Subject: Main breaker unit for our metering rows

We supply apartment blocks with rows of wall-hung meter cabinets. Each row needs a main breaker unit that takes the underground supply and feeds the stacks on both sides. We need 1,200 a year at about US$6,000 each. The breaker must be your own make, because we keep rows in service longer than other makers keep their mountings.

The supply is 208Y/120 V, 60 Hz, three-phase four-wire, 1,600 A, with 100 kA available fault current. The unit stands mid-row, so neither side draws over 1,200 A. UL 67 and the NEC apply.

Our cabinets are 1,750 mm tall and hang level, side walls 8 mm apart, on framing at 610 mm centres. Four tinned bars, 60 mm high and 10 thick, run through the row at 87 mm pitch. The group's middle is 1,076 mm above the lower edge and 55 mm from the back. Each cabinet's bars stand 34.5 mm out of its left side and are clamped inside the next cabinet. Allow at most 1,000 mm of wall with the row's ends closed, 550 mm from the wall, and 200 kg for our hoist.

Up to six cables per phase and neutral enter from below, with two-hole NEMA lugs (1/2 in studs, 44.45 mm apart). Leave 550 mm from the lowest stud to the floor.

It hangs outdoors in rain (Type 3R) at up to 40 °C; connections may rise 65 K. There is no control supply on site.

Residents may operate it: at most 250 N on the handle, nothing live within reach, and a padlock. It must trip even if the handle is held, and must never show "open" with a welded contact. Covers must take utility seals. Supply terminals stay live, so shut them off from anyone working on the load side.

---

**What the row and the supply fix**

The row fixes the height, the bars and the framing. The hard load case is the fault: 100 kA can peak near 220 kA. Between bars 87 mm apart that gives 2×10⁻⁷ × 220,000² / 0.087 = 111 kN per metre. In daily use the cases are 1,600 A in still air, rain on the front, and a resident's hand on the handle.

**Cables below, breaker above, bus behind**

Breaker and lugs could stand side by side. The breaker is 420 mm over its ears and the four lug pads span 545, together 965. End caps take 55 mm a side, so a 1,000 mm unit has only 890 inside. The lugs therefore go under the breaker.

The breaker could also stand clear above the bus. Its case would then start near 1,240 mm instead of 812, and the supply conductors would climb past live bars. I put it in front of the bus instead, on two rails. Risers leave its upper terminals, turn back over the top and drop to the bars.

**Lug pads on edge**

Six lugs side by side at 50.8 mm pitch need 254 mm between outer studs. Four such pads facing forward need over 1,016 mm, more than the cabinet has. The pads therefore stand edge-on and run up to 350 mm from back to front. Pads A and B face each other with 110 mm between stud ends for a socket and wrench.

**Holding the bus**

In the fixed 60 × 10 section, 1,200 A is 2.0 A/mm², or 2.5 beside the 12.5 mm nut holes. Aluminium would lose about 1.75 times the heat there, so the cross bars are tinned copper.

Five moulded columns carry them, at most 185 mm apart across a cabinet joint. The worst column takes about 111 × 173 mm = 19 kN from a bar. Plain posts would put that on one M6 screw: 19,000 / 20 = 950 MPa. The columns are therefore combs, whose teeth hold the bars' edges. Bending in a bar is about 111 × 185² / 10 / 6,000 = 63 MPa.

**A breaker that closes itself**

Each pole has four main fingers and one arcing finger. Fifteen tips at about 33 N, 90 mm from the crossbar's axis, need 45 N·m. A handle fixed to the crossbar would need 45 / 0.144 = 310 N at the grip's end, and a slow hand would close the contacts slowly. Instead the handle carries two tension springs over centre, and they snap a toggle straight.

The toggle is sized for 10 kN in a fault. Each link puts 5 kN on the knee pin, 22 mm from its partner: 5,000 × 22.3 / 96 = 1,160 MPa. That calls for 42CrMo4 hardened to 50 HRC.

The green flag is moulded on the crossbar, not linked to the handle. Its end moves 91 × sin 19° = 30 mm and fills its lens only at full opening.

**Letting go**

The toggle's upper link hangs on a latched cradle. Freeing the cradle lifts the contacts, even with the handle held. The contact springs alone put 45 N·m / 34 mm = 1.3 kN in the toggle, and the cradle's arms of 42 and 117 mm leave 470 N at its nose. A dry single latch at friction 0.4 would resist with 190 N, against 65 N from the trip actuator. A second latch stage brings the release to an estimated 20 N.

With no control supply, the current sensors power the trip board. Two coils of 2,000 turns in series give 1,600 / 4,000 = 0.4 A.

**Contacts and arc**

The main tips are silver-nickel on silver tin oxide. The tungsten-copper arcing pair touches first and parts last, so the silver is spared. A horn and a runner lead the arc into nine steel plates. A shield and a moving shutter wall it off from the mechanism, and its gas leaves upward into the empty top of the cabinet.

**Rain, seals and live parts**

The roof's skirt overlaps the upper cover, which laps the lower one by 16 mm. Water that passes the door runs down gutters onto an apron and out under that lap. Behind the door an earthed dead front surrounds the breaker's face, so anyone may open it. A two-piece insulating floor shuts the supply terminals off from the load side. Its screws are reached only from below, with the lower cover off.

**Materials and making at 1,200 a year**

The price decides the lug pads and the risers: aluminium 6101, not copper. A 330 × 160 × 10 pad weighs 1.4 kg instead of 4.7, which also helps the hoist. Riser leaves are bent soft, aged, drilled and tinned. Two 90 × 10 leaves carry 0.9 A/mm² in their plain section.

The price also rules out large press tools for the cabinet. Its galvanised sheets are laser-cut, folded and powder-coated: 2 mm for the body, 1.5 for the covers. One cross bar serves all four places.

Repeated small parts earn tools: fingers and arc plates are blanked, silver tips pressed and sintered. The breaker's case is compression-moulded SMC, which asks for drafted walls and cored wells. Barriers are routed from GPO-3, with no die.

**Bought parts and assembly**

Standard fasteners, inserts, the trip actuator, code switches, lens and light pipe are bought.

1. Weld the ledges and hanging rail to the body, rivet in the bottom, rails, stays and roof, and coat.
2. Fit the brackets, bus columns and bars, then the rear barrier, neutral, earth bond and risers. Torque the riser joints while they are open.
3. Build the breaker on its crossbar, close its case and bolt it to the rails and risers.
4. Fit the front barrier, lug pads and braces, then the dead front, caps and covers.

**Check against the brief**

- Height: met, 1,750 mm. Swung-out brackets reach about 43 mm above and 41 below.
- Width: met, 873 of 1,000 mm, over the cap rivets.
- Depth: met, 490 of 550 mm, from wall to lift handles.
- Mass: estimated at 160 kg; to be weighed.
- Row bars and 610 mm framing: met; 60 × 10 mm bars at 87 mm pitch stand 34.5 mm out on the left, and the brackets' pivots are 610 mm apart.
- Lugs: met, 48 studs, the lowest 654 mm above the floor, where 550 is asked.
- 1,600 A, 1,200 A a side and 65 K at 40 °C: to be tested.
- 100 kA: to be tested.
- Type 3R, UL 67 and the NEC: to be tested.
- Handle: estimated at 228 N; to be tested.
- Self-powered tripping, also with the handle held: provided; to be tested.
- True "open" signal: missed so far. No stop in the model keeps the handle from its "off" tick when a contact is welded; an interlock from the crossbar has to be worked out. The flag is to be tested with an outer pole welded, because the crossbar can twist.
- Padlock and nothing live within reach behind the door: met; the catch has a 9 mm eye, and the gaps round toggle and fascia are under 1.5 mm.
- Supply terminals shut off: to be tested. With the upper cover off, a plain notch for the apron would leave a slot 8.5 mm wide in front of the insulating floor. The floor is thinned there to a lip of 1 mm instead, which reaches the lower cover's edge to within about 1 mm.
- Seals: met on both front covers, whose hasps have 8 mm seal holes, and on the end caps. Plain screws would leave the caps unsealed, so theirs have drilled heads, and an eye on the cap's flange beside each takes the seal wire.
- Price: not costed; the cost at 1,200 a year must still be set against US$6,000.

Four further weak spots remain open. With main springs of 630 N the toggle would straighten only up to an estimated friction of 0.11, and dry pivots could leave the contacts under-pressed and overheating. The springs therefore pull 667 N, which costs the handle 13 N, and the pins carry a bonded dry lubricant. Every pivot still needs its grease. Trials without grease must show that the toggle still straightens. Crossbar twist leaves the outer poles about 3.2 of 4.5 mm of contact wipe. Whether that outlasts the wear of the tips has to be worked out; if not, the crossbar needs a thicker core. The middle pole's stop pin takes most of the opening blow, because the rubber buffers absorb little. Its fatigue life must be calculated before release, and may call for a thicker pin or larger buffers. The arc shutter still leaves about 300 mm² open, and 530 while it moves. Hot gas could reach the hand on the toggle, and the shutter can't fit closer round the fingers, because a fault throws them back. Keeping that hand safe is therefore missed: before release a light seal must close the gap round the toggle, and the 100 kA test must show no hot gas there. How the seal can stand the gas, yet drag by less than the 22 N that the handle has left, has to be worked out; the model doesn't have it yet.

design.py (build123d, millimetres) builds the pieces and their assembly, and ends with product, the parts list, where each made piece names the folder of its shop programs. Its other words: bodies: what moves as one, the first standing still; joins: how the copies of a body hold; joints: a tree, each at 0 in the pose drawn; stops: copies that meet at the end of a range; loops: pins that close a linkage; followers: pushed along until they touch; springs: their two ends; order: each copy with the way it comes from, and how far; show: about six seconds of the product at work; stands: false if it is held, hung or bolted down; mounted: what a wall, door or bench holds; set: formed after fitting; pushed: stays until it is moved on; bends: pressed aside as the other moves; yearly: how many are made in a year; spec: the ratings, loads, sizes and flows of such a product; drives: what moves each axis; tools: tool points with their payload; harnesses: wires and cables with their ends, holds and runs, cut to length. Part 1 of 6:

FILE: design.py
"""Main breaker unit for ganged metering: 1600 A, 208Y/120 V, three-phase four-wire, rainproof, fed from below."""
import math
from functools import cache
from itertools import pairwise

from build123d import *


# ---- Cabinet: x from its middle, y from the outside of its back, z from the lower cover's edge
WIDTH, HEIGHT, DEPTH = 767, 1750, 466
BODY_T = 2
HALF = WIDTH / 2 - BODY_T
INSIDE = HALF - BODY_T
BODY_Z, FLANGE_Y = 4, -437
GUTTER_X = 357.5  # upturned lip behind the covers
SKIRT, BOTTOM_RIM = 25, 32
SEAM_Y = [-42 - 76 * i for i in range(6)]
ROOF_RIVET_Z, BOTTOM_RIVET_Z = 1736, 21
RIVET_D, RIVET_HOLE = 4.8, 5
WEEP_D, WEEP_HOLES = 6, [(s * 350, y) for s in (-1, 1) for y in (-30, -410)]  # drain the bottom
SCREW_D, SCREW_PITCH, SCREW_L, GANG_L, SCREW_HOLE = 6.35, 1.27, 12.7, 25.4, 7  # 1/4-20 UNC
CLINCH_HOLE, CLINCH_NUT_H = 8.7, 4

# ---- Covers
FACE_Y, COVER_T, COVER_HALF = -454, 1.5, 379
COVER_RIM = FLANGE_Y - FACE_Y
LOWER_TOP, UPPER_TOP = 804, 1740  # under the lap and the roof
LAP_Z, LAP_KNEE, LAP_ROOT, LAP_OUT = 788, 809, 816, 3
SCREW_X = 369
LOWER_SCREWS = [(s * SCREW_X, z) for z in (97.5, 694.5) for s in (-1, 1)]
UPPER_SCREWS = [(s * SCREW_X, z) for z in (872, 1660.5) for s in (-1, 1)]

# ---- Lift handles
LOWER_HANDLES, UPPER_HANDLES = (88, 672.5), (1125, 1634)
HANDLE_L, HANDLE_W, HANDLE_T, HANDLE_FOOT = 146, 38, 2, 22.5
HANDLE_HOLES = [(i * 63.5, j * 12.7) for i in (-1, 1) for j in (-1, 1)]
BOW = [  # along, height of the crown, its slope, half width, depth of the channel
    (0, 28, 0, 7.5, 5.5), (15, 27.3, 6, 7, 5.3), (29, 25, 14, 5.8, 4.8), (40, 21, 29, 4.5, 4),
    (47, 15, 54, 4.3, 3.7), (50.5, 8.5, 62, 5.5, 2.4), (54, 3.8, 38, 7.5, 1), (59, HANDLE_T, 0, 8.5, 0)]

# ---- Sealing hasps: rivet, way to the tab, and how far each stands turned out
SEALS = [(33, 18.5, 90, 0), (-363, 1301, 0, 8), (363, 1324, 180, 13)]
HASP_T, HASP_FOOT, HASP_HIGH, HASP_REACH, HASP_TONGUE, HASP_SWING = 1.5, 20, 21, 31, 14, 349
HASP_TIP, SEAL_EYE, PADLOCK_EYE, SEAL_SLOT = 14, (8, 6), (11, 12.5), (3, (11, 21))  # each opening: its size and its place
TAB_T, TAB_W, TAB_OUT, TAB_AT = 2, 27, 27, (-8, 33)
TAB_FOOT = 50  # room for two spot welds

# ---- Breaker door
OPENING_X, OPENING_Z = (-286, 74.5), (829, 1064)
DOOR_X, DOOR_Z = (-283, 71.5), (830, 1060)
HINGE_X, HINGE_Z, HINGE_PIN = 73, (871.5, 1032.5), 4
KNUCKLE_R, HINGE_L, KNUCKLE_L, LEAF_W = 2.1, 35, 17, 22
HINGE_OUT = KNUCKLE_R - COVER_T
DOOR_SWING = 179.5
CATCH_X, CATCH_Z, CATCH_T, CATCH_SLOT = -274.5, 930, 2.5, 28.5
CATCH_IN, CATCH_STOP, CATCH_LIFT = 30, 15, 10  # pivot behind the door, stop rivet and lift
CATCH_SHOULDER, CATCH_SHANK, CATCH_EYE_D, CATCH_EYE = 5, 4, 9, (9.5, 6)
DOOR_LIP, DOOR_LIP_END, DOOR_RELIEF = 12, 9, (4, 6)
PULL_Z, PULL_W, PULL_FOOT, PULL_HIGH, PULL_KNEE, PULL_TIP, PULL_HOLE = 886.5, 19, (2, 19), 9, -14, (-20, 4), (4.5, -6)
HOOD_X, HOOD_TOP, HOOD_KNEE, HOOD_DRIP, HOOD_OUT = (-298, 105), 1091, 1076, 1062, 12
HOOD_PILOTS = [(-234, 1086), (41, 1086)]
JAMB_Z, JAMB_DEEP = (819, 1072), 17  # rain gutters behind the door's edges
APRON_X, APRON_Z = (-302, 112), (807, 816, 830)  # lip, knee and top of the slope that the gutters drain onto
JAMB_LEG_X = CATCH_X - CATCH_T / 2 - 0.2 - COVER_T / 2
SPOT_D, SPOT_DEEP = 6, 0.2  # the dimple that a spot weld leaves
HOOD_SPOTS = [(95 * i, -6.5) for i in range(-2, 3)]
JAMB_SPOTS = [(-295, z) for z in (848, 913, 937, 999, 1046)] + [(106, 873 + 41 * i) for i in range(5)]
SILL_SPOTS = [(x, 823) for x in (-234, -180, 41)]
LEAF_SPOTS = {side: [(HINGE_X + side * 12, h) for z in HINGE_Z for h in (z - 9, z + 9)] for side in (-1, 1)}

# ---- Bus caps
BUS_Z, CAP_Y = 1076, -65
CAP_FLANGE, CAP_ROOT, CAP_CROWN, CAP_DEEP, CAP_T = (124, 438), (84, 394), (72, 362), 45, 1.2
GASKET_T, GASKET_R, GASKET_HOLE, GANG_HOLE, LINER_HOLE = 4, 1, 11, 11, 4.2
GASKET_FREE = 6  # before it is squeezed
CAP_SCREWS = [(-22, 205), (22, -205)]
CAP_EYE_W, CAP_EYE_HIGH, CAP_EYE, HEAD_EYE = 12, 11, (3, 7), (2, 3.8)  # for the seal wire; each hole: its size and its height
GANG_SCREWS = [(52, 204), (-52, 204), (52, -204)]
BUS_WINDOW, WINDOW_R = (80, 372), 16
LINER, LINER_T = (44, 330), 1

# ---- Wall fixings
STANDOFF, BRACKET_X, BRACKET_W, BRACKET_T, BRACKET_IN = 8, 305, 38, 3, 60
BRACKET_RIVET, BRACKET_HOLE, BRACKET_JOGGLE = 8, 8.2, (17, 32)
TOP_REACH, KEYHOLE_AT, KEYHOLE_D, KEYHOLE_SLOT = BRACKET_IN + 43, BRACKET_IN + 20, 13, (10, 6.4)
BOTTOM_REACH, FORK_AT, FORK_W, FORK_MOUTH, FORK_LEAD = BRACKET_IN + 45, BRACKET_IN + 25, 10, 22, 9
HANG_Z, HANG_L, CHANNEL_HOLES = 1130, 700, [(101.6 * i, -36.8) for i in range(-3, 4)]

# ---- Cross bus: A, B, C and neutral from the top
BAR_W, BAR_T, BAR_PITCH, BAR_Y = 60, 10, 87, -50
BAR_Z = [BUS_Z + (1.5 - i) * BAR_PITCH for i in range(4)]
BAR_FACE = BAR_Y - BAR_T
UNIT_PITCH = 2 * (HALF + GASKET_T)  # ganged units each keep their gasket, which leaves room for both roofs and their rivets
JOINT_X, JOINT_BOLT_L, JOINT_NECK, KEEPER_X, KEEPER_L = 354, 45, 8, 302, 25
SPLICE_X, SPLICE_T, SPLICE_LEAD, SPLICE_SQUARE = (290, 393), 6, (2.5, 30), 13  # the bevel's depth and angle; the square takes the neck of a DIN 603 bolt
INSULATOR_X, INSULATOR_W, INSULATOR_L, INSULATOR_FIX, INSULATOR_FOOT = (-320, -163.5, -48.5, 105, 266), 40, 378, 202, 8
INSULATOR_H, SHED, SHED_H, POCKET_W, POCKET_AT, INSULATOR_WEB = -BAR_Y - BODY_T, (48, 11), 20, 16, 20, 12
RISER_W, RISER_T, RISER_R, RISER_TOP, RISER_STEP, RISER_KNEE = 90, 10, 16, 1267, 40, 24
BRACE_Z, BRACE_Y, BRACE_L, BRACE_H, BRACE_T, BRACE_NOTCH, BRACE_GAP = 1218, -165, 340, 40, 10, 8, 2.5
RISER_BOLTS, RISER_HOLE, BAR_NUT_HOLE, BAR_NOTCH = (-28, 0, 28), 11, 12.5, 18
M5_HOLE, M6_HOLE, M8_HOLE, M12_HOLE, LAP_HOLE = 5.5, 6.6, 9, 13.5, 14.5
CLINCH_STUD_D, SMALL_CLINCH_HOLE, RAIL_NUT_HOLE, TAPPING_PILOT, TAPPING_HOLE = 6, 6.4, 10.5, 2.3, 3.2
KNURL = 0.08  # the knurls, ribs and clinch rings of bought parts bite 0.2 or more; each is drawn plain, so much over its hole
INSERT_HOLES = {5: 6.4, 6: 8, 10: 12.5}
NUT_FLATS, NUT_FACE, NUT_SLOPE = 18, 17, math.tan(math.radians(30))
SHEAR_NUT, SHEAR_NECK, SHEAR_HEAD, NECK_D, NECK_BORE, DISC_T = 11, 1.6, 9, 14.6, 13, 1.5

# ---- Breaker: X across and Y up from its middle, Z out
BREAKER_X, BREAKER_Z, RAIL_Y, BACK_SHEET, CASE_BACK = -106, 952, -202, 1, -20
BREAKER_Y = RAIL_Y - BACK_SHEET + CASE_BACK
AMPS, POLE_PITCH = 1600, 115
POLES = (-POLE_PITCH, 0, POLE_PITCH)
CASE, CHAMBER, FLOOR, SPLIT, CEILING, CASE_TOP = (354, 280), (107, 260), CASE_BACK + 5, 80, 119, 125
EAR_X, EAR_Y, EAR_T = 196, 75.5, 14
EARS = [(i * EAR_X, j * EAR_Y) for i in (-1, 1) for j in (-1, 1)]
WALLS, CHAMBER_R = (-POLE_PITCH / 2, POLE_PITCH / 2), 1.5
ALL_WALLS = [i * POLE_PITCH for i in (-1.5, -0.5, 0.5, 1.5)]
CASE_SCREWS, CASE_SCREW_SEAT = [(x, y) for x in ALL_WALLS for y in (-76, 10, 91)], CASE_TOP - 6
SCREEN_Y, SCREEN_Z, SCREEN_T, SCREEN_PLAY, SCREEN_RIB = (141, 340), (FLOOR + 0.2, CEILING - 0.2), 3, 0.3, (10, 14)  # riser barriers
TONGUE, TONGUES = 3, [(-124, -86), (-66, -46), (20, 81), (101, 124)]
GRILLE_Y, GRILLE_T, VENT, VENT_Z, VENT_PITCH, VENT_COUNT = 132.5, 3, (36, 4), 76, (8, 39), (12, 2)
SLIT, SLIT_Z, SLIT_PITCH, SLIT_COUNT, SLIT_FIELDS = (18, 3), 102, 6, 4, (-30, 0, 30)
BAFFLE_Y, BAFFLE_Z, BAFFLE_T, BAFFLE_IN, BAFFLE_WINDOW = (44, 72), (105, 109), 3, 2, (40.5, 86)  # the arc shield: its wall and upstand, and the roof between them
SHUTTER_R, SHUTTER_T, SHUTTER_W, SHUTTER_Z, SHUTTER_SLOT, SHUTTER_TAB, SHUTTER_GAP, GLUE_LINE = 61.5, 3, 60, (24, 83), (40, 69.5), (48, 60), 0.6, 0.15
TERMINAL_W, TERMINAL_T, TERMINAL_Z, TERMINAL_Y, TANG_Y = 75, 12, 20, (48, 225), 187
TERMINAL_TOP = TERMINAL_Z + TERMINAL_T
TERMINAL_SCREWS, SCREW_SEAT, SHOULDER_Z, SHOULDER_PLAY = [(-30, 69), (30, 69)], 12, TERMINAL_TOP + 0.3, 0.6
NEMA, NEMA_HOLE = 44.45, 14.3  # NEMA CC 1 four-hole pad
NEMA_4 = [(i * NEMA / 2, j * NEMA / 2) for i in (-1, 1) for j in (-1, 1)]
TIP_Y, TIP_L, TIP_W, TIP_T, RUNNER_T, RUNNER_L, RUNNER_W = 66, 16, 7.6, 4, 3, 44, (32, 16)
FINGER_T, FINGER_PITCH, FINGER_TAIL, FINGER_LIFT, ARCING_LIFT, HORN = 8, 8.4, -30, 2.3, 2.8, (86, 64)
FINGERS = [i * FINGER_PITCH for i in range(-2, 3)]
CARRIER_HALF, CARRIER_T, CARRIER_WEB, WEB_Y, CHEEK_ROOT, CARRIER_RIMS = 21.2, 3, 17, (-32, 4), 26, (4, 8)  # rims round the crossbar: toward the knee, and elsewhere
FINGER_SPRING_Y, FINGER_SEAT, SEAT_Z, SEAT_W, SEAT_PIP, SEAT_PEG = -20, 45, 20, 12, 4, 20
BUFFER, BUFFER_R, BUFFER_T, BUFFER_Y, BUFFER_Z, BUFFER_IN = (34, 9), 2, 8, 21, 80.8, 3
BRAID_MM2, BRAID_PITCH, BRAID_END, BRAID_WELD, LEDGE, SOCKET_EDGE = 35, 10.2, 7.5, 4, 5, 8.5
BRAIDS = {"inner": (52.5, -69.5, 63), "outer": (62, -79.5, 82.5)}  # two a finger: Z on its tail, Y on the line terminal, free length
ARCING_SHARE = 0.1  # of a pole's current: 160 A in the arcing finger, 360 A in each of the others
CROSSBAR, CROSSBAR_COLLAR, CROSSBAR_L, BAR_CORE, BAR_CORE_L = 20, 23, 310, 15, 322  # square inside the carriers, between them, and of the steel
CRANK_R, CRANK_T, CRANK_EYE, CRANK_STUD, CRANK_ROOT = 38, 8, 20, 12, 2  # the crossbar's cranks, one beside each cheek of a carrier
JOURNAL_D, JOURNAL_L, JOURNAL_FLANGE, JOURNAL_X = 34, 10, (48, 3), POLE_PITCH / 2 + 4.6
FLAG_X, FLAG_T, FLAG_W, FLAG_R, LENS_D, LENS_L = 48, 6, (14, 10), 91, 8, 9  # the flag's width: at its root and at its end
ARC_W, ARC_Y, ARC_T, ARC_TAB, ARC_TABS, CHEEK_T, CHEEK_Y = 94, (52, 122), 2, 10, (72, 110), 2, (48, 127)
ARC_Z, ARC_NOTCH, CHUTE_RIB_Y = [44 + 6 * i for i in range(9)], (25, 84, 96), 108
STAKE_L, STAKE_HEAD = 2, [(0, 7), (2, 6), (2, 4), (0.5, 0)]  # what a tab stands out of its cheek, and half of it once it is split
SENSOR_Y, SENSOR_Z, CORE_STACK, CORE_LEG, CORE_W, CORE_H = -107, TERMINAL_Z + TERMINAL_T / 2, 20, 9, 100, 57
COIL_L, COIL_BUILD, BOBBIN_WALL, BOBBIN_R, BOBBIN_ROOT, BOBBIN_FLANGE, WRAP_T = 72, 9, 1.5, 1.5, 0.5, 11, 0.5
CORE_GUIDE_X, CORE_FINGER_X, FINGER_WEB_X = 49, 47, 52.5
SENSOR_TURNS, SENSOR_WIRE, SENSOR_AMPS = 2000, 0.53, 0.4  # each of a pole's two coils: 15 ohm, 3 W

# ---- Toggle mechanism, closed: the pivots as (Y, Z)
# The pins' running faces carry a bonded MoS2 film, 0.01 thick. Every pivot, spring hook and latching face gets MoS2 grease at assembly. Dry, the latches still let go up to a friction of 0.4
# Pins, links, cradle, latches and frames bear 10 kN in the toggle: what the fingers, thrown onto their pegs, pass on at 220 kA peak
SHAFT, FINGER_PIVOT, KNEE, LINK_PIVOT = (-24, 80), (10, 55), (10.5, 90), (9.5, 138)
CRADLE_PIVOT, HANDLE_PIVOT, LATCH_PIVOT, TRIP_PIVOT = (52, 124), (2, 82), (-76.5, 81), (-122, 108)
OPEN, BUCKLE, THROW, TRIP, UNLATCH, RELEASE = 19, 21.9, 17, 13, 10, 10.5  # degrees: crossbar, upper link, handle each way, cradle, latch, trip bar
OVERTRAVEL, FULL_BUCKLE = 0.6, 22.8  # degrees at the handle's stop: the cradle under its latch, and the upper link
OFF = 33  # degrees: the handle from ON to where it rests on the cradle
SPRING_PIN, RESET_PIN, BRIDGE, BRIDGE_W = (13, 82), (-33, 52), 95, 36  # from the handle's pivot
PIN_D, SMALL_PIN_D, RUN, PRESS = 8, 6, 0.06, 0.04  # reamed holes; what a pin is under to run in them, or over to hold
DOWEL_SEAT, DOWEL_EYE, KEEPER_SEAT, KEEPER_PIN_L = 5.97, 6.1, 2.48, 12
PIN_END, PIN_CHAMFER, CLIP_D, CLIP_GROOVE, HOOK_R, HOOK_DEEP = 2.2, 0.4, 6, 0.75, 3, 0.6  # grooves to DIN 6799
STUB_HEAD, STUB_JOURNAL, LINK_PIN_L, RESET_PIN_L, KNEE_D = (12, 1.5), 4, 10, 75, 10
HUB_D, HUB_SEAT, HUB_RELIEF, END_PLAY, ON_STOP = 18, 16, 0.2, 0.1, 24
CRADLE_T, UPPER_T, LOWER_T, ARM_T, LATCH_T, FRAME_T, LINK_W, KNEE_EYE = 4, 3, 3, 3, 3, 3, 16, 14
UPPER_X, LOWER_X, ARM_HALF, FRAME_X, MAIN_SPRING_X = 2.2, 24.5, 33, 33.5, 17.6
FRAME_FOOT, FOOT_W, FOOT_TOE, FOOT_BAR, FRAME_SCREWS, FRAME_SCREW_L = 44, 20, 52, (12, 8), [(45.5, -52), (45.5, 30)], 45
NOSE_Y, NOSE_Z, TAIL_Z, TAIL_TONGUE, TAIL_BITE, PADDLE_Y, PADDLE_Z, TRIP_BAR_T, TRIP_BAR_R, LATCH_R = -65.5, 101, 90, 10, 1.5, -90, 101, 2, 3, 4.5
SHELF_Y, SHELF_Z, LATCH_SPRING, TRIP_SPRING, PEG_D, PEG_H = (-109, -92), 77.5, (9, -99), (20, -102), 4, 1.2
LEVER_T, LEVER_ARM, LEVER_TIP, LEVER_BALL, LEVER_NECK, LEVER_STOP, LEVER_SWING, LEVER_GAP = 4, 49, 7, 10, 6, 11, (-0.7, 13), 0.8
RESET_WIRE, WIRE_SPAN, WIRE_SEAT, WIRE_NOTCH = 2.5, 8.6, (-16, -2.2), 3.4  # the reset spring; its bow's seat from the lever's pivot
WIRE_SLOPE, WIRE_REACH, WIRE_HUMP_R, WIRE_FALL, WIRE_TAIL, WIRE_GIVE = 14.5, 27, 15, 20, 18, 6.5  # at its stop the handle's pin presses the hump down by 2
TOGGLE_SCREWS, TOGGLE_SOCKET, TOGGLE_SEAT, TOGGLE_WALL = [(-20, 0), (20, 0)], 6, 4, 3
SHIELD_R, SHIELD_W, SHIELD_ARC, GRIP, GRIP_TIP, GRIP_R, TOGGLE_WINDOW = 100, 88, 44, (71, 28), (68, 15), 144, 92
GRIP_ARCH, GRIP_EYE, WELL_D, PLUG_R, PLUG_L, TRIPPED = 70, 6.5, 8.2, 139, 8, 16.8  # TRIPPED: degrees that the handle falls back from ON

# ---- Breaker front
FASCIA, FASCIA_TOP, FASCIA_WALL, FASCIA_INSET = (340, 234), 178, 3, 3.7
FASCIA_SCREWS, FASCIA_SEAT = [(i * 146, j * 94) for i in (-1, 1) for j in (-1, 1)], 4
RELIEF, BOSS_TOP = (200, 10), 137  # the notch by which gas leaves the fascia behind the dead front; the cover's screw bosses
RIB_T, RIB_H, RIB_X, RIB_Y = 1.5, 9, (-56, 56, 112), (-60, 0, 60)
BEZEL, BEZEL_W, BEZEL_H, TICK, DIAL_TICK, TICK_X, TICK_DEEP = (126, 132), 2.2, 2, (10, 1.2), (2.5, 0.5), 52, 0.3
BUTTON, SOLENOID, SOLENOID_D, TRIP_STROKE, TRIP_GAP = (0, -97), (22, -97), 25, 5, 1
SOLENOID_Z, SOLENOID_L, PLUNGER_D, BALL_PLAY, STEM_D, STEM_L, BUSH_Z = 138, 30, 12, 0.25, 10, 15, (122, 131)
TRIP_UNIT, TRIP_UNIT_AT, BOARD, BOARD_T, BOARD_Z = (70, 164), (-102, -8), (60, 150), 1.6, 131
BOARD_R, BOARD_HOLE, BOARD_SCREWS = 2, 3.2, [(i * 25, j * 70) for i in (-1, 1) for j in (-1, 1)]
TRIP_UNIT_WALL, TRIP_UNIT_SCREWS = 2, [(-22, 89), (22, 89), (-22, -89)]
DIALS, DIAL_D, DIAL_STEPS = [(18 * i, -30) for i in (-1, 0, 1)], 6, 10
LAMP, LIGHT_PIPE_D = (0, -10), 3
SENSOR_SOCKETS, SOLENOID_SOCKET, LEAD_NOTCH = [(-10 + 9 * i, -65) for i in range(3)], (16.5, -68), (-15.5, 22)
LEAD_SIDES, LEAD_X, LEAD_GAP = (1, -1, -1), 31, 6
CORE_LEADS, GROMMET_HOLE = [(x + s * 45, -97) for x, s in zip(POLES, LEAD_SIDES)], 6.4
TIE_MOUNTS, TIE_MOUNT_H, TIE_MOUNT_FLOOR = [(46, -106), (-22, -106)], 7, 2

# ---- Breaker rails and dead front
RAIL_Z = [BREAKER_Z - EAR_Y, BREAKER_Z + EAR_Y]
RAIL_RIVET_Y, RAIL_RIVETS = -243, (-19, 0, 19)
RAIL_H, RAIL_DEEP, RAIL_T, SOCKET_HOLE = 64, 30, 3, 26
STAY_Z, STAY_RIVET_Y = 849, (-298.5, -336.5)
STAY_W, STAY_SCREW = 24, 206
SURROUND, SURROUND_DEEP, SURROUND_SILL, SURROUND_T, SURROUND_Z = (448, 280), 86, 76, 1.2, BOSS_TOP
SURROUND_SCREWS = [(i * 150, j * 127) for i in (-1, 1) for j in (-1, 1)]
STAY_SCREWS = [(s * STAY_SCREW, STAY_Z - BREAKER_Z) for s in (-1, 1)]

# ---- Line side
PAD_T, PAD_Y, PAD_Z, PAD_HEEL, STUD_HOLE = 10, (-40, -370), (643, 803), 48.5, 13
PAD_CORNER = 24  # cut off, for the air gap to the dead front
STUD_D, STUD_PITCH, STUD_L, LUG_PITCH = 12.7, 1.954, 51, 50.8  # 1/2-13 UNC, for NEMA two-hole lugs
STUD_EDGE = 17  # leaves a ratchet's head room between the upper studs and the pad angles
PHASE_STUDS = [(-92 - LUG_PITCH * i, PAD_Z[0] + STUD_EDGE + NEMA * j) for i in range(6) for j in range(2)]
NEUTRAL_STUDS = [(-120 - LUG_PITCH * i, 780 - NEMA * j) for i in range(6) for j in range(2)]  # they point into phase C's bay, above its studs: 125 is free for a socket
TANG_MID = BREAKER_Y - TERMINAL_Z - TERMINAL_T / 2
ANGLE_T, ANGLE_H, ANGLE_LEG, ANGLE_BOLT, PROFILE_R = 10, 76, 72, 54, 1
ANGLE_Z = BREAKER_Z - TANG_Y
PAD_BOLTS = [(TANG_MID + i * (TERMINAL_T / 2 + ANGLE_BOLT), ANGLE_Z + j * NEMA / 2) for i in (-1, 1) for j in (-1, 1)]
PAD_SIDES, STUD_WAYS = (-1, 1, 1), (1, -1, 1)  # A and B share a bay, with 110 between their studs for a deep socket and its wrench
PAD_X = [BREAKER_X + x + s * (PAD_HEEL + PAD_T / 2) - PAD_T / 2 for x, s in zip(POLES, PAD_SIDES)]
SUPPORT, SUPPORT_T, SUPPORT_H, SUPPORT_STUD, SUPPORT_BOLT, SUPPORT_PITCH = (50, 80), 8, 68, 32, 62, 40
PAD_SUPPORT_Z, BARRIER_SUPPORT_Z = 769, 600
COMB_DEEP, COMB_H, COMB_BITE, COMB_PLAY, COMB_END, COMB_Z, COMB_BOLT_X = 50, 25, 12, 0.4, 30, (682, 765), (-215, -110, 15)  # pad braces: the rear one, then the front one
COMB_SCREW_L, PAD_THREAD, PAD_DRILL = 50, 14, 17
DECK_Z, DECK_T, DECK_LIP, DECK_W, DECK_Y, DECK_PLAY, APRON_ROOM = 805, 4, 1, 710, (-3, BREAKER_Y - TERMINAL_Z + 0.5, -452), 1, 8  # line barrier: its back edge, seam and front edge
LEDGE_W, LEDGE_H, LEDGE_Y, DECK_SCREW_X, LEDGE_NUTS = 45, 22, (-5, -432), 345, (-195, -50, 50, 195)
BARRIER_X, BARRIER_T, BARRIER_Y, BARRIER_Z = -35, 3, (-14, -385), (566, DECK_Z)  # between B and C, which stand close
NEUTRAL_X, NEUTRAL_FOOT, NEUTRAL_BOLT_Z, NEUTRAL_Z, NEUTRAL_END = 190, 724, 762, (660, 800), -397
NEUTRAL_LEG_X = NEUTRAL_X + 66
POST_Z, POST_D, POST_H, POST_THREAD, POST_DRILL = 832, 35, -BAR_FACE - BODY_T, 21, 25
POST_GROOVE, POST_GROOVES = 4, (-10, 0, 10)
STRAP_W, STRAP_T, STRAP_KNEE, BOND_Z, BOND_PITCH = 50, 4, 645, 682, 25
GROUND_Z, GROUND_TONGUE, EARTH_STUD = 590, 8, (8, 30)
LUG_W, LUG_H, LUG_BODY, LUG_SCREW_Y, LUG_BORE, LUG_BORE_Z = 44, 40, (-46, -18), -32, 18, 18.5


# ======================================================================== Sketches and features that many pieces share

def turned(point, angle, about=(0, 0)):
    """A point of a plane, turned anticlockwise about another."""
    v = (Vector(point) - Vector(about)).rotate(Axis.Z, angle) + Vector(about)
    return v.X, v.Y


def shifted(points, by):
    return [(x + by[0], y + by[1]) for x, y in points]


def bearing(a, b):
    """The angle of the line from a to b."""
    return math.degrees(math.atan2(b[1] - a[1], b[0] - a[0]))


def band(points, radius, offsets):
    """The strip between two offsets (to the left) of a line through points, whose corners have that radius."""
    points = [Vector(p) for p in points]
    ways = [(b - a).normalized() for a, b in zip(points, points[1:])]
    lefts = [way.rotate(Axis.Z, 90) for way in ways]
    with BuildSketch() as section:
        with BuildLine():
            for off in offsets:
                last = points[0] + lefts[0] * off
                for corner, before, after in zip(points[1:], lefts, lefts[1:]):
                    hand, middle = math.copysign(radius, before.cross(after).Z), (before + after).normalized()
                    centre = corner + middle * (hand / middle.dot(before))
                    arc = [centre + side * (off - hand) for side in (before, middle, after)]
                    Line(last, arc[0])
                    ThreePointArc(*arc)
                    last = arc[2]
                Line(last, points[-1] + lefts[-1] * off)
            for end in (0, -1):
                Line(*[points[end] + lefts[end] * off for off in offsets])
        make_face()
    return section.sketch


def folded(points, t, r=None):
    """The section of a sheet along its middle line; the inner bend radius is one thickness unless given."""
    return band(points, (r or t) + t / 2, (-t / 2, t / 2))


def patch(xs, ys, r=0):
    """A rectangle between two pairs of limits."""
    with BuildSketch() as sketch:
        with Locations((sum(xs) / 2, sum(ys) / 2)):
            Rectangle(abs(xs[1] - xs[0]), abs(ys[1] - ys[0]))
        if r:
            fillet(sketch.vertices(), r)
    return sketch.sketch


def outline(points, r=0):
    """A polygon; a third number at a corner is its own radius."""
    with BuildSketch() as sketch:
        with BuildLine():
            Polyline(*[p[:2] for p in points], close=True)
        make_face()
        for p in points:
            if radius := p[2] if len(p) > 2 else r:
                fillet(sketch.vertices().sort_by_distance((*p[:2], 0))[0], radius)
    return sketch.sketch


def circles(d, points=((0, 0),)):
    with BuildSketch() as sketch:
        with Locations(*points):
            Circle(d / 2)
    return sketch.sketch


def hexagon(across_flats):
    with BuildSketch() as sketch:
        RegularPolygon(across_flats / 2, 6, major_radius=False)
    return sketch.sketch


def drafted(w, h, r=0):
    """A section of those half sizes for a mould that parts along its X axis."""
    less = h * math.tan(math.radians(0.6))
    return outline([(w, 0, 0), (w - less, h), (less - w, h), (-w, 0, 0), (less - w, -h), (w - less, -h)], r)


def about(size, middle=0):
    return middle - size / 2, middle + size / 2


def along(axis, sketch, limits, mode=Mode.ADD):
    """Extrudes a sketch between two limits. Along X it lies in (Y, Z), along Y in (X, Z), along Z in (X, Y)."""
    low, high = sorted(limits)
    plane = {"X": Plane.YZ.offset(low), "Y": Plane.XZ.offset(-high), "Z": Plane.XY.offset(low)}[axis]
    extrude(plane * sketch, high - low, dir=plane.z_dir, mode=mode)


def cut(axis, sketch, limits):
    along(axis, sketch, limits, Mode.SUBTRACT)


def block(size, z0, z1, points=((0, 0),), r=0, draft=1, mode=Mode.ADD, blend=0):
    """Drafted blocks or pockets: of that size at z0, narrower toward z1, where blend rounds their edges."""
    lean = abs(z1 - z0) * math.tan(math.radians(draft))
    with BuildPart(mode=Mode.PRIVATE) as one:
        loft([Pos(0, 0, z) * patch(about(size[0] - 2 * less), about(size[1] - 2 * less), r and r - less) for z, less in ((z0, 0), (z1, lean))], ruled=True)
        if blend:
            fillet(one.edges().group_by(Axis.Z)[-(z1 > z0)], blend)
    with Locations(*points):
        add(one.part, mode=mode)


def boss(d, z0, z1, points=((0, 0),), draft=1, mode=Mode.ADD):
    """Drafted round bosses or cored holes: d across at z0, narrower toward z1."""
    radii = d / 2, d / 2 - abs(z1 - z0) * math.tan(math.radians(draft))
    with Locations(*[(x, y, (z0 + z1) / 2) for x, y in points]):
        Cone(*(radii if z1 > z0 else radii[::-1]), abs(z1 - z0), mode=mode)


def blend_root(piece, r):
    """Rounds the line where the last feature meets the piece."""
    fillet(piece.edges(Select.NEW), r)


def half_shear(d, points, face, t, way=1):
    """Pegs for springs, pushed out of a sheet's face along Z."""
    along("Z", circles(d, points), (face, face + way * PEG_H))
    cut("Z", circles(d - 0.1, points), (face - way * t, face - way * (t - PEG_H)))


def pan(size, deep, t):
    """A folded pan on Z = 0 whose four rims close at the corners."""
    x, y = (size[0] - t) / 2, (size[1] - t) / 2
    along("Y", folded([(-x, deep), (-x, t / 2), (x, t / 2), (x, deep)], t), about(size[1] - 4 * t))
    along("X", folded([(-y, deep), (-y, t / 2), (y, t / 2), (y, deep)], t), about(size[0] - 4 * t))
    for s in (-1, 1):
        along("Z", patch(about(size[0]), about(t, s * y)), (2 * t + 0.5, deep))
        along("Z", patch(about(t, s * x), about(size[1] - 2 * t - 0.6)), (2 * t + 0.5, deep))


# ======================================================================== Cabinet

def on_side(points, side):
    """Points of a bus cap as (y, z) on the left (-1) or right (1) wall."""
    return [(CAP_Y + side * a, BUS_Z + b) for a, b in points]


BRACKET_PIVOTS = [(s * BRACKET_X, z) for z in (HEIGHT - BRACKET_IN, BODY_Z + BRACKET_IN) for s in (-1, 1)]
INSULATOR_STUDS = [(x, BUS_Z + s * INSULATOR_FIX) for x in INSULATOR_X for s in (-1, 1)]
PAD_FACES = [x + PAD_T * (way > 0) for x, way in zip(PAD_X, STUD_WAYS)]
SUPPORTS = [(x, PAD_SUPPORT_Z, way) for x, way in zip(PAD_FACES, STUD_WAYS)] + [(BARRIER_X + BARRIER_T, BARRIER_SUPPORT_Z, 1)]
SUPPORT_STUDS = [(x + way * SUPPORT_STUD, h) for x, z, way in SUPPORTS for h in about(SUPPORT_PITCH, z)]
LUG_HOLES = [(0, 0), (0, BOND_PITCH)]
EARTH_STUDS = shifted(LUG_HOLES, (NEUTRAL_X, GROUND_Z))
COMB_BOLTS = [(x, COMB_Z[0]) for x in COMB_BOLT_X]


@cache
def make_body():
    """Back and sides in one, with a front flange and a gutter lip each side."""
    x, y = HALF - BODY_T / 2, FLANGE_Y + BODY_T / 2
    right = [(x, -BODY_T / 2), (x, y), (GUTTER_X, y), (GUTTER_X, FACE_Y + COVER_T)]
    rivets = [(y, z) for y in SEAM_Y for z in (BOTTOM_RIVET_Z, ROOF_RIVET_Z)] + [(y, STAY_Z) for y in STAY_RIVET_Y]
    rivets += [(RAIL_RIVET_Y, z + step) for z in RAIL_Z for step in RAIL_RIVETS]
    with BuildPart() as body:
        along("Z", folded([(-a, b) for a, b in right[::-1]] + right, BODY_T), (BODY_Z, HEIGHT - 2 * BODY_T))
        cut("X", circles(RIVET_HOLE, rivets), about(WIDTH))
        cut("X", patch(about(BUS_WINDOW[0], CAP_Y), about(BUS_WINDOW[1], BUS_Z), WINDOW_R), about(WIDTH))
        for side in (-1, 1):
            cut("X", circles(CLINCH_HOLE, on_side(CAP_SCREWS, side)), (0, side * HALF))
            cut("X", circles(CLINCH_HOLE, on_side(GANG_SCREWS, -1)), (0, side * HALF))
        cut("Y", circles(CLINCH_HOLE, LOWER_SCREWS + UPPER_SCREWS), (FLANGE_Y, FLANGE_Y + BODY_T))
        # Holes in the back
        cut("Y", circles(CLINCH_STUD_D, INSULATOR_STUDS + SUPPORT_STUDS), (-BODY_T, 0))
        cut("Y", circles(BRACKET_HOLE, BRACKET_PIVOTS), (-BODY_T, 0))
        cut("Y", circles(EARTH_STUD[0], EARTH_STUDS), (-BODY_T, 0))
        cut("Y", circles(M8_HOLE, [(NEUTRAL_X, POST_Z), *COMB_BOLTS]), (-BODY_T, 0))
    return body.part


ROOF_Y = BODY_T - DEPTH / 2


@cache
def make_roof():
    """Skirted pan, lying on its top."""
    with BuildPart() as roof:
        pan((WIDTH, DEPTH), SKIRT, BODY_T)
        cut("X", circles(RIVET_HOLE, [(y - ROOF_Y, HEIGHT - ROOF_RIVET_Z) for y in SEAM_Y]), about(WIDTH))
    return roof.part


@cache
def make_bottom():
    """Blank floor for the installer's conduit holes; its front rim carries the gutter on"""
    m, x, y = BODY_T / 2, INSIDE - BODY_T / 2, FLANGE_Y + BODY_T / 2
    with BuildPart() as bottom:
        along("Y", folded([(-x, BOTTOM_RIM), (-x, m), (x, m), (x, BOTTOM_RIM)], BODY_T), (FLANGE_Y + 2 * BODY_T + 1, -3 * BODY_T))
        along("X", folded([(-m - BODY_T, BOTTOM_RIM), (-m - BODY_T, m), (-20, m)], BODY_T), about(2 * INSIDE - 4 * BODY_T))
        along("X", folded([(y + 20, m), (y, m), (y, BOTTOM_RIM + m), (FACE_Y + COVER_T, BOTTOM_RIM + m)], BODY_T), about(2 * GUTTER_X - 3))
        cut("X", circles(RIVET_HOLE, [(y, BOTTOM_RIVET_Z - BODY_Z) for y in SEAM_Y]), about(WIDTH))
        cut("Z", circles(WEEP_D, WEEP_HOLES), (0, BODY_T))
    return bottom.part


def cover_section(half, out=0):
    x, z = half - COVER_T / 2, out - COVER_T / 2
    return folded([(-x, -COVER_RIM), (-x, z), (x, z), (x, -COVER_RIM)], COVER_T)


def pierce_cover(screws, handles, seals):
    """The holes for a cover's screws, lift handles and sealing hasps."""
    through = (-COVER_T, 0)
    cut("Z", circles(SCREW_HOLE, screws), through)
    cut("Z", circles(RIVET_HOLE, [p for z in handles for p in shifted(HANDLE_HOLES, (0, z))]), through)
    for x, z, way, _ in seals:
        cut("Z", circles(RIVET_HOLE, [(x, z)]), through)
        cut("Z", Pos(x, z) * Rot(0, 0, way) * patch(about(TAB_T + 1, TAB_AT[0]), about(TAB_W + 3, TAB_AT[1])), through)


def dimples(points, face=0):
    boss(SPOT_D, face, face - SPOT_DEEP, points, draft=75, mode=Mode.SUBTRACT)


@cache
def make_lower_cover():
    with BuildPart() as cover:
        along("Y", cover_section(COVER_HALF), (0, LOWER_TOP))
        pierce_cover(LOWER_SCREWS, LOWER_HANDLES, SEALS[:1])
    return cover.part


@cache
def make_upper_cover(welded=True):
    """Its lower edge is joggled out to lap the lower cover."""
    m, flat = -COVER_T / 2, COVER_HALF - 2 * COVER_T
    with BuildPart() as cover:
        along("Y", cover_section(COVER_HALF), (LAP_KNEE - 0.5, UPPER_TOP))
        cut("Z", patch(about(2 * flat), (LAP_Z, LAP_ROOT + 2)), (-COVER_T, 0))  # a slit frees the joggle from each rim
        along("X", folded([(LAP_Z, LAP_OUT + m), (LAP_KNEE, LAP_OUT + m), (LAP_ROOT, m), (OPENING_Z[0], m)], COVER_T), about(2 * (flat - COVER_T)))
        along("Y", cover_section(COVER_HALF + LAP_OUT, LAP_OUT), (LAP_Z, LAP_KNEE - 2))
        pierce_cover(UPPER_SCREWS, UPPER_HANDLES, SEALS[1:])
        cut("Z", patch(OPENING_X, OPENING_Z), (-COVER_T, 0))
        notch_hinges()
        if welded:
            dimples(JAMB_SPOTS + SILL_SPOTS + LEAF_SPOTS[1])
    return cover.part


def notch_hinges(origin=(0, 0)):
    for z in HINGE_Z:
        cut("Z", patch(about(2 * (KNUCKLE_R + COVER_T) + 1.4, HINGE_X - origin[0]), about(HINGE_L + 6, z - origin[1])), (-COVER_T, 0))


@cache
def make_door(welded=True):
    """Flush door with a stiffened free edge; its origin is on the hinge line at its lower edge."""
    left, right = (x - HINGE_X for x in DOOR_X)
    high, m = DOOR_Z[1] - DOOR_Z[0], COVER_T / 2
    with BuildPart() as door:
        along("Z", patch((left, right), (0, high)), (-COVER_T, 0))
        cut("Z", patch((left, left + DOOR_RELIEF[0]), (DOOR_RELIEF[1], high - DOOR_RELIEF[1])), (-COVER_T, 0))
        along("Y", folded([(left + m, -DOOR_LIP), (left + m, -m), (left + 10, -m)], COVER_T), (DOOR_LIP_END, high - DOOR_LIP_END))
        slot = CATCH_Z - DOOR_Z[0] - 0.5
        cut("Z", patch(about(CATCH_T + 1.5, CATCH_X - HINGE_X), (slot, slot + CATCH_SLOT)), (-COVER_T, 0))
        notch_hinges((HINGE_X, DOOR_Z[0]))
        if welded:
            dimples(shifted(LEAF_SPOTS[-1], (-HINGE_X, -DOOR_Z[0])))
    return door.part


def leaf_section(side):
    """A hinge leaf that runs off to that side from its curled knuckle."""
    outer = KNUCKLE_R + COVER_T
    with BuildSketch() as section:
        Circle(outer)
        Circle(KNUCKLE_R, mode=Mode.SUBTRACT)
        add(outline([(0, 0), (0, -3 * outer), turned((0, -3 * outer), side * 70)]), mode=Mode.SUBTRACT)
        add(patch((0, side * LEAF_W), (-outer, -KNUCKLE_R)))
    return section.sketch


@cache
def make_cover_leaf():
    with BuildPart() as leaf:
        along("Y", leaf_section(1), about(HINGE_L))
        cut("Z", patch(about(9), about(KNUCKLE_L + 0.6)), about(10))
    return leaf.part


@cache
def make_door_leaf():
    with BuildPart() as leaf:
        along("Y", leaf_section(-1), about(KNUCKLE_L))
        along("Z", patch((-LEAF_W, -4.5), about(HINGE_L)), (-KNUCKLE_R - COVER_T, -KNUCKLE_R))
    return leaf.part


@cache
def make_door_pull():
    """Raised tab with a hole for a seal wire; its origin is on the door's free edge."""
    m, (step, heel), (hole, at) = COVER_T / 2, PULL_FOOT, PULL_HOLE
    with BuildPart() as pull:
        along("Y", folded([(heel, m), (step, m), (step, PULL_HIGH), (PULL_KNEE, PULL_HIGH), PULL_TIP], COVER_T), about(PULL_W))
        cut("Z", circles(hole, [(at, 0)]), about(COVER_T, PULL_HIGH))
    return pull.part


@cache
def make_door_catch():
    """Drops over the lower end of the door's slot and takes a padlock. X runs outward from its pivot."""
    face = CATCH_IN + 0.4
    with BuildPart() as catch:
        along("Z", outline([(-8, -7, 5), (12, -7, 4), (22, 0, 2), (face, 0), (face, -4.5, 1), (face + 6, -4.5, 8), (face + 25, 5, 7), (face + 1, 21.5, 4), (-8, 21.5, 5)]), about(CATCH_T))
        cut("Z", circles(CATCH_EYE_D, shifted([CATCH_EYE], (face, 0))), about(CATCH_T))
        cut("Z", circles(CATCH_SHOULDER + 0.2), about(CATCH_T))
        with BuildSketch():  # the stop rivet's slot
            with BuildLine():
                path = CenterArc((0, 0), CATCH_STOP, 90 - CATCH_LIFT + 0.3, CATCH_LIFT - 0.6)
            SlotArc(path, CATCH_SHOULDER + 0.2)
        extrude(amount=CATCH_T, both=True, mode=Mode.SUBTRACT)
    return catch.part


@cache
def make_catch_jamb():
    """Gutter behind the door's free edge, whose leg carries the catch. The leg's foot slopes, so that drops run forward to the apron"""
    m, leg, foot = -1.5 * COVER_T, JAMB_LEG_X - OPENING_X[0], APRON_Z[2] + 2 - JAMB_Z[0]
    with BuildPart() as jamb:
        along("Y", folded([(-19, m), (-2, m), (-2, -JAMB_DEEP), (leg, -JAMB_DEEP), (leg, -CATCH_IN - 12)], COVER_T), (0, JAMB_Z[1] - JAMB_Z[0]))
        cut("X", circles(CATCH_SHANK + 0.1, [(CATCH_Z - JAMB_Z[0] + up, -CATCH_IN) for up in (0, CATCH_STOP)]), about(4, leg))
        cut("X", outline([(0, 0), (foot, 0), (foot, -JAMB_DEEP - 2 * COVER_T), (foot + CATCH_IN, -CATCH_IN - 12), (0, -CATCH_IN - 12)]), about(4 * COVER_T, leg))
    return jamb.part


@cache
def make_hinge_jamb():
    """Gutter behind the hinges"""
    m, web = -1.5 * COVER_T, LEAF_W + 3
    with BuildPart() as jamb:
        along("Y", folded([(web + 17, m), (web, m), (web, -JAMB_DEEP), (-13, -JAMB_DEEP), (-13, -7)], COVER_T), (0, JAMB_Z[1] - JAMB_Z[0]))
    return jamb.part


@cache
def make_sill():
    """Strip behind the opening's lower edge, on which the door shuts"""
    with BuildPart() as sill:
        along("Z", patch(about(OPENING_X[1] - OPENING_X[0]), (-12, 6), 2), (-COVER_T, 0))
    return sill.part


@cache
def make_drain_apron():
    """Hangs on the backs of both jambs, and sheds their water out under the lap, over the lower cover"""
    (lip, knee, top), back = APRON_Z, -JAMB_DEEP - COVER_T
    with BuildPart() as apron:
        along("X", folded([(top, back), (knee, back), (lip, 0.5)], COVER_T), APRON_X)
    return apron.part


@cache
def make_drip_hood(welded=True):
    m, middle = COVER_T / 2, sum(HOOD_X) / 2
    with BuildPart() as hood:
        along("X", folded([(0, m), (HOOD_KNEE - HOOD_TOP, m), (HOOD_DRIP - HOOD_TOP, HOOD_OUT)], COVER_T), about(HOOD_X[1] - HOOD_X[0]))
        fillet([e for e in hood.edges() if abs(e.length - COVER_T) < 0.01 and e.center().Z > HOOD_OUT - 1], 5)
        cut("Z", circles(3, shifted(HOOD_PILOTS, (-middle, -HOOD_TOP))), (0, COVER_T))
        if welded:
            dimples(HOOD_SPOTS, COVER_T)
    return hood.part


def bow_section(x, z, slope, half, deep):
    """The pressed channel of a lift handle, square to its crown line."""
    edge = 2 * math.atan(deep / half)
    inner = half - HANDLE_T * math.sin(edge), -deep - HANDLE_T * math.cos(edge)
    plane = Plane((x, 0, z), (0, 1, 0), Vector(1, 0, 0).rotate(Axis.Y, slope))
    with BuildSketch(plane) as section:
        with BuildLine():
            for (w, low), crown in (((half, -deep), 0), (inner, -HANDLE_T)):
                pull = w * (1 - 2 * math.cos(edge) / (3 * math.cos(edge / 2) ** 2)), low + (crown - low) * 4 / 3
                Bezier((-w, low), (-pull[0], pull[1]), pull, (w, low))
            for s in (-1, 1):
                Bezier((s * half, -deep), (s * half, inner[1] + 0.02), (s * inner[0], inner[1]), weights=[1, 2, 1])  # deburred rim
        make_face()
    return section.sketch

@cache
def make_lift_handle():
    """Pressed bow. A notch each side frees its root from the foot, in place of a blend"""
    end, w, neck = HANDLE_L / 2, HANDLE_W / 2, BOW[-1]
    foot = [(end, w, 2), (end - HANDLE_FOOT, w, 2), (end - HANDLE_FOOT, w - 6, 3), (neck[0], neck[3] + 2, 1.5), (neck[0], neck[3], 0)]
    foot += [(x, -y, r) for x, y, r in foot[::-1]]
    with BuildPart() as handle:
        loft([bow_section(-x, z, -slope, *rest) for x, z, slope, *rest in BOW[:0:-1]] + [bow_section(*row) for row in BOW])
        for s in (-1, 1):
            along("Z", outline([(s * x, y, r) for x, y, r in foot]), (0, HANDLE_T))
        cut("Z", circles(RIVET_HOLE, HANDLE_HOLES), (0, HANDLE_T))
    return handle.part


@cache
def make_seal_hasp():
    """Swings on its rivet until the tongue stands through the tab, and takes a seal or a padlock there."""
    m, wall, foot = HASP_T / 2, TAB_AT[0] - (TAB_T + HASP_T) / 2, HASP_FOOT / 2
    tongue = HASP_HIGH - HASP_TONGUE, HASP_HIGH
    with BuildPart() as hasp:
        along("Y", folded([(wall, HASP_HIGH), (wall, m), (-4, m)], HASP_T), (-foot, 16))
        along("Z", outline([(-5, -foot), (foot, -foot, 2), (foot, foot, 2), (-5, foot)]), (0, HASP_T))
        along("Z", folded([(wall, 0), (wall, HASP_REACH), (HASP_TIP, HASP_REACH)], HASP_T), tongue)
        fillet(hasp.edges().filter_by(Axis.Y).group_by(Axis.X)[-1], 4)
        cut("Z", circles(RIVET_HOLE), (0, HASP_T))
        cut("Y", circles(SEAL_EYE[0], [(SEAL_EYE[1], sum(tongue) / 2)]), about(4, HASP_REACH))
        cut("X", circles(PADLOCK_EYE[0], [(0, PADLOCK_EYE[1])]), about(4, wall))
        cut("X", patch(SEAL_SLOT[1], about(SEAL_SLOT[0], sum(tongue) / 2)), about(4, wall))
    return hasp.part


@cache
def make_seal_tab():
    """Stands on the cabinet's flange and out through the cover. Y runs outward from the cover's face."""
    foot = TAB_T / 2 - COVER_RIM
    with BuildPart() as tab:
        along("X", folded([(-6, 0), (foot, 0), (foot, 10)], TAB_T), about(TAB_FOOT))
        along("Z", patch(about(TAB_W), (-6, TAB_OUT)), about(TAB_T))
        fillet(tab.edges().filter_by(Axis.Z).group_by(Axis.Y)[-1], 5)
        cut("Z", patch(about(7.5, HASP_REACH + 1.2 - TAB_AT[1]), (HASP_HIGH - HASP_TONGUE - 1, HASP_HIGH + 1)), about(TAB_T))
    return tab.part


def cap_form(wall):
    """The solid under the cap's outer face, or under the face that lies a wall deeper."""
    with BuildPart() as form:
        ends = ((CAP_ROOT, CAP_T, 34), (CAP_CROWN, CAP_DEEP, 24))
        loft([Pos(0, 0, z - wall) * patch(about(w - 1.75 * wall), about(l - 1.55 * wall), r - wall) for (w, l), z, r in ends], ruled=True)
        fillet(form.edges().group_by(Axis.Z)[-1], 13 - wall)
        along("Z", patch(about(CAP_FLANGE[0] + 4 * wall), about(CAP_FLANGE[1] + 4 * wall), 5), (-2 - wall, CAP_T - wall))
        fillet(form.faces().filter_by(Plane.XY).sort_by(Axis.Z)[1].inner_wires()[0].edges(), 4 + wall)
    return form.part


LINER_RIVETS = [(0, s * BAR_PITCH) for s in (-1, 1)]
GASKET_HOLES = CAP_SCREWS + GANG_SCREWS + [(-GANG_SCREWS[0][0], -GANG_SCREWS[0][1])]


@cache
def make_bus_cap():
    """Beside each screw its flange is turned out to an eye for the seal wire."""
    m, edge, x, (hole, at) = CAP_T / 2, CAP_FLANGE[1] / 2, CAP_SCREWS[0][0], CAP_EYE
    upright = edge + 2 * CAP_T
    with BuildPart() as eye:
        along("X", folded([(edge - 5, m), (upright, m), (upright, CAP_EYE_HIGH)], CAP_T), about(CAP_EYE_W, x))
        fillet(eye.edges().filter_by(Axis.Y).group_by(Axis.Z)[-1], 4)
        cut("Y", circles(hole, [(x, at)]), about(4 * CAP_T, upright))
    with BuildPart() as cap:
        add(cap_form(0))
        add(cap_form(CAP_T), mode=Mode.SUBTRACT)
        for turn in (0, 180):
            add(Rot(0, 0, turn) * eye.part)
        cut("Z", circles(SCREW_HOLE, CAP_SCREWS), (0, CAP_T))
        cut("Z", circles(GANG_HOLE, GANG_SCREWS[:1]), (0, CAP_T))
        cut("Z", circles(LINER_HOLE, LINER_RIVETS), (CAP_DEEP - CAP_T, CAP_DEEP))
    return cap.part


@cache
def make_cap_liner():
    """Insulates the cap from the ends of the bars"""
    with BuildPart() as liner:
        along("Z", patch(about(LINER[0]), about(LINER[1]), 8), (-LINER_T, 0))
        cut("Z", circles(LINER_HOLE, LINER_RIVETS), (-LINER_T, 0))
    return liner.part


@cache
def make_bus_gasket():
    """Closed-cell sponge at its free thickness: the cap, screwed down on two spacers, squeezes it by a third."""
    with BuildPart() as gasket:
        along("Z", patch(about(CAP_FLANGE[0]), about(CAP_FLANGE[1]), GASKET_R), (-GASKET_FREE, 0))
        cut("Z", patch(about(BUS_WINDOW[0]), about(BUS_WINDOW[1]), WINDOW_R), (-GASKET_FREE, 0))
        cut("Z", circles(GASKET_HOLE, GASKET_HOLES), (-GASKET_FREE, 0))
    return gasket.part


def wall_bracket(reach):
    """A joggled strap on a rivet, which swings out from behind the cabinet."""
    m = BRACKET_T / 2
    along("X", folded([(-BRACKET_W / 2, m), (BRACKET_JOGGLE[0], m), (BRACKET_JOGGLE[1], STANDOFF - m), (reach, STANDOFF - m)], BRACKET_T), about(BRACKET_W))
    along("Z", patch(about(BRACKET_W), (-BRACKET_W / 2, reach), 5), (0, STANDOFF), Mode.INTERSECT)
    cut("Z", circles(BRACKET_HOLE), (0, STANDOFF))


@cache
def make_top_bracket():
    """With a keyhole"""
    with BuildPart() as bracket:
        wall_bracket(TOP_REACH)
        with BuildSketch():
            with Locations((0, KEYHOLE_AT)):
                Circle(KEYHOLE_D / 2)
            with Locations((0, KEYHOLE_AT + KEYHOLE_SLOT[0] / 2)):
                SlotCenterToCenter(*KEYHOLE_SLOT, rotation=90)
        extrude(amount=STANDOFF, mode=Mode.SUBTRACT)
    return bracket.part


@cache
def make_bottom_bracket():
    """With a fork"""
    prong = [(FORK_W / 2, FORK_AT), (FORK_W / 2, BOTTOM_REACH - FORK_LEAD), (FORK_MOUTH / 2, BOTTOM_REACH)]
    with BuildPart() as bracket:
        wall_bracket(BOTTOM_REACH)
        cut("Z", circles(FORK_W, [(0, FORK_AT)]), (0, STANDOFF))
        cut("Z", outline(prong + [(-x, y) for x, y in prong[::-1]]), (0, STANDOFF))
    return bracket.part


@cache
def make_hanging_rail():
    """Hooks over the wall channel"""
    m = BODY_T / 2
    with BuildPart() as rail:
        along("X", folded([(m, 45), (m, 5.2), (m + 4, -4.8), (m + 4, -16)], BODY_T), about(HANG_L))
    return rail.part


@cache
def make_wall_channel():
    """Screwed to the wall; the cabinet hangs on its upper edge"""
    m = BODY_T / 2
    with BuildPart() as channel:
        along("X", folded([(m, 0), (m, -16), (STANDOFF - m, -26), (STANDOFF - m, -55)], BODY_T), about(HANG_L))
        cut("Y", circles(M8_HOLE, CHANNEL_HOLES), (0, STANDOFF))
    return channel.part


@cache
def make_breaker_rail():
    """Channel across the cabinet with a riveted tab at each end"""
    m, y, x = -RAIL_T / 2, (RAIL_H - RAIL_T) / 2, INSIDE - RAIL_T / 2
    out = RAIL_Y - RAIL_RIVET_Y
    with BuildPart() as rail:
        along("X", folded([(-y, -RAIL_DEEP), (-y, m), (y, m), (y, -RAIL_DEEP)], RAIL_T), about(2 * INSIDE - 40))
        along("Y", folded([(-x, out + 12), (-x, m), (x, m), (x, out + 12)], RAIL_T), about(RAIL_H - 4 * RAIL_T))
        cut("X", circles(RIVET_HOLE, [(step, out) for step in RAIL_RIVETS]), about(WIDTH))
        cut("Z", circles(RAIL_NUT_HOLE, [(x, 0) for x in about(2 * EAR_X, BREAKER_X)]), (-RAIL_T, 0))
        with BuildSketch(), Locations((0, BAR_Z[2] - RAIL_Z[1])):  # a socket reaches phase C's joint nut and riser bolts through the upper rail
            with Locations((JOINT_X, 0)):
                Circle(SOCKET_HOLE / 2)
            with Locations((BREAKER_X + POLE_PITCH, 0)):
                SlotCenterToCenter(2 * RISER_BOLTS[-1], SOCKET_HOLE)
        extrude(amount=-RAIL_T, mode=Mode.SUBTRACT)
    return rail.part


def stay(side):
    """A strap from the side wall to the dead front; its origin is in the corner between them."""
    m, screw = BODY_T / 2, BREAKER_X + side * (STAY_SCREW - INSIDE)
    rivets = [BREAKER_Y - SURROUND_Z - y for y in STAY_RIVET_Y]
    with BuildPart() as strap:
        along("Y", folded([(-side * m, rivets[0] - 12), (-side * m, -m), (screw - side * 12, -m)], BODY_T), about(STAY_W))
        cut("X", circles(RIVET_HOLE, [(0, z) for z in rivets]), about(3 * BODY_T))
        cut("Z", circles(SMALL_CLINCH_HOLE, [(screw, 0)]), (-BODY_T, 0))
    return strap.part


@cache
def make_left_stay():
    return stay(-1)


@cache
def make_right_stay():
    return stay(1)
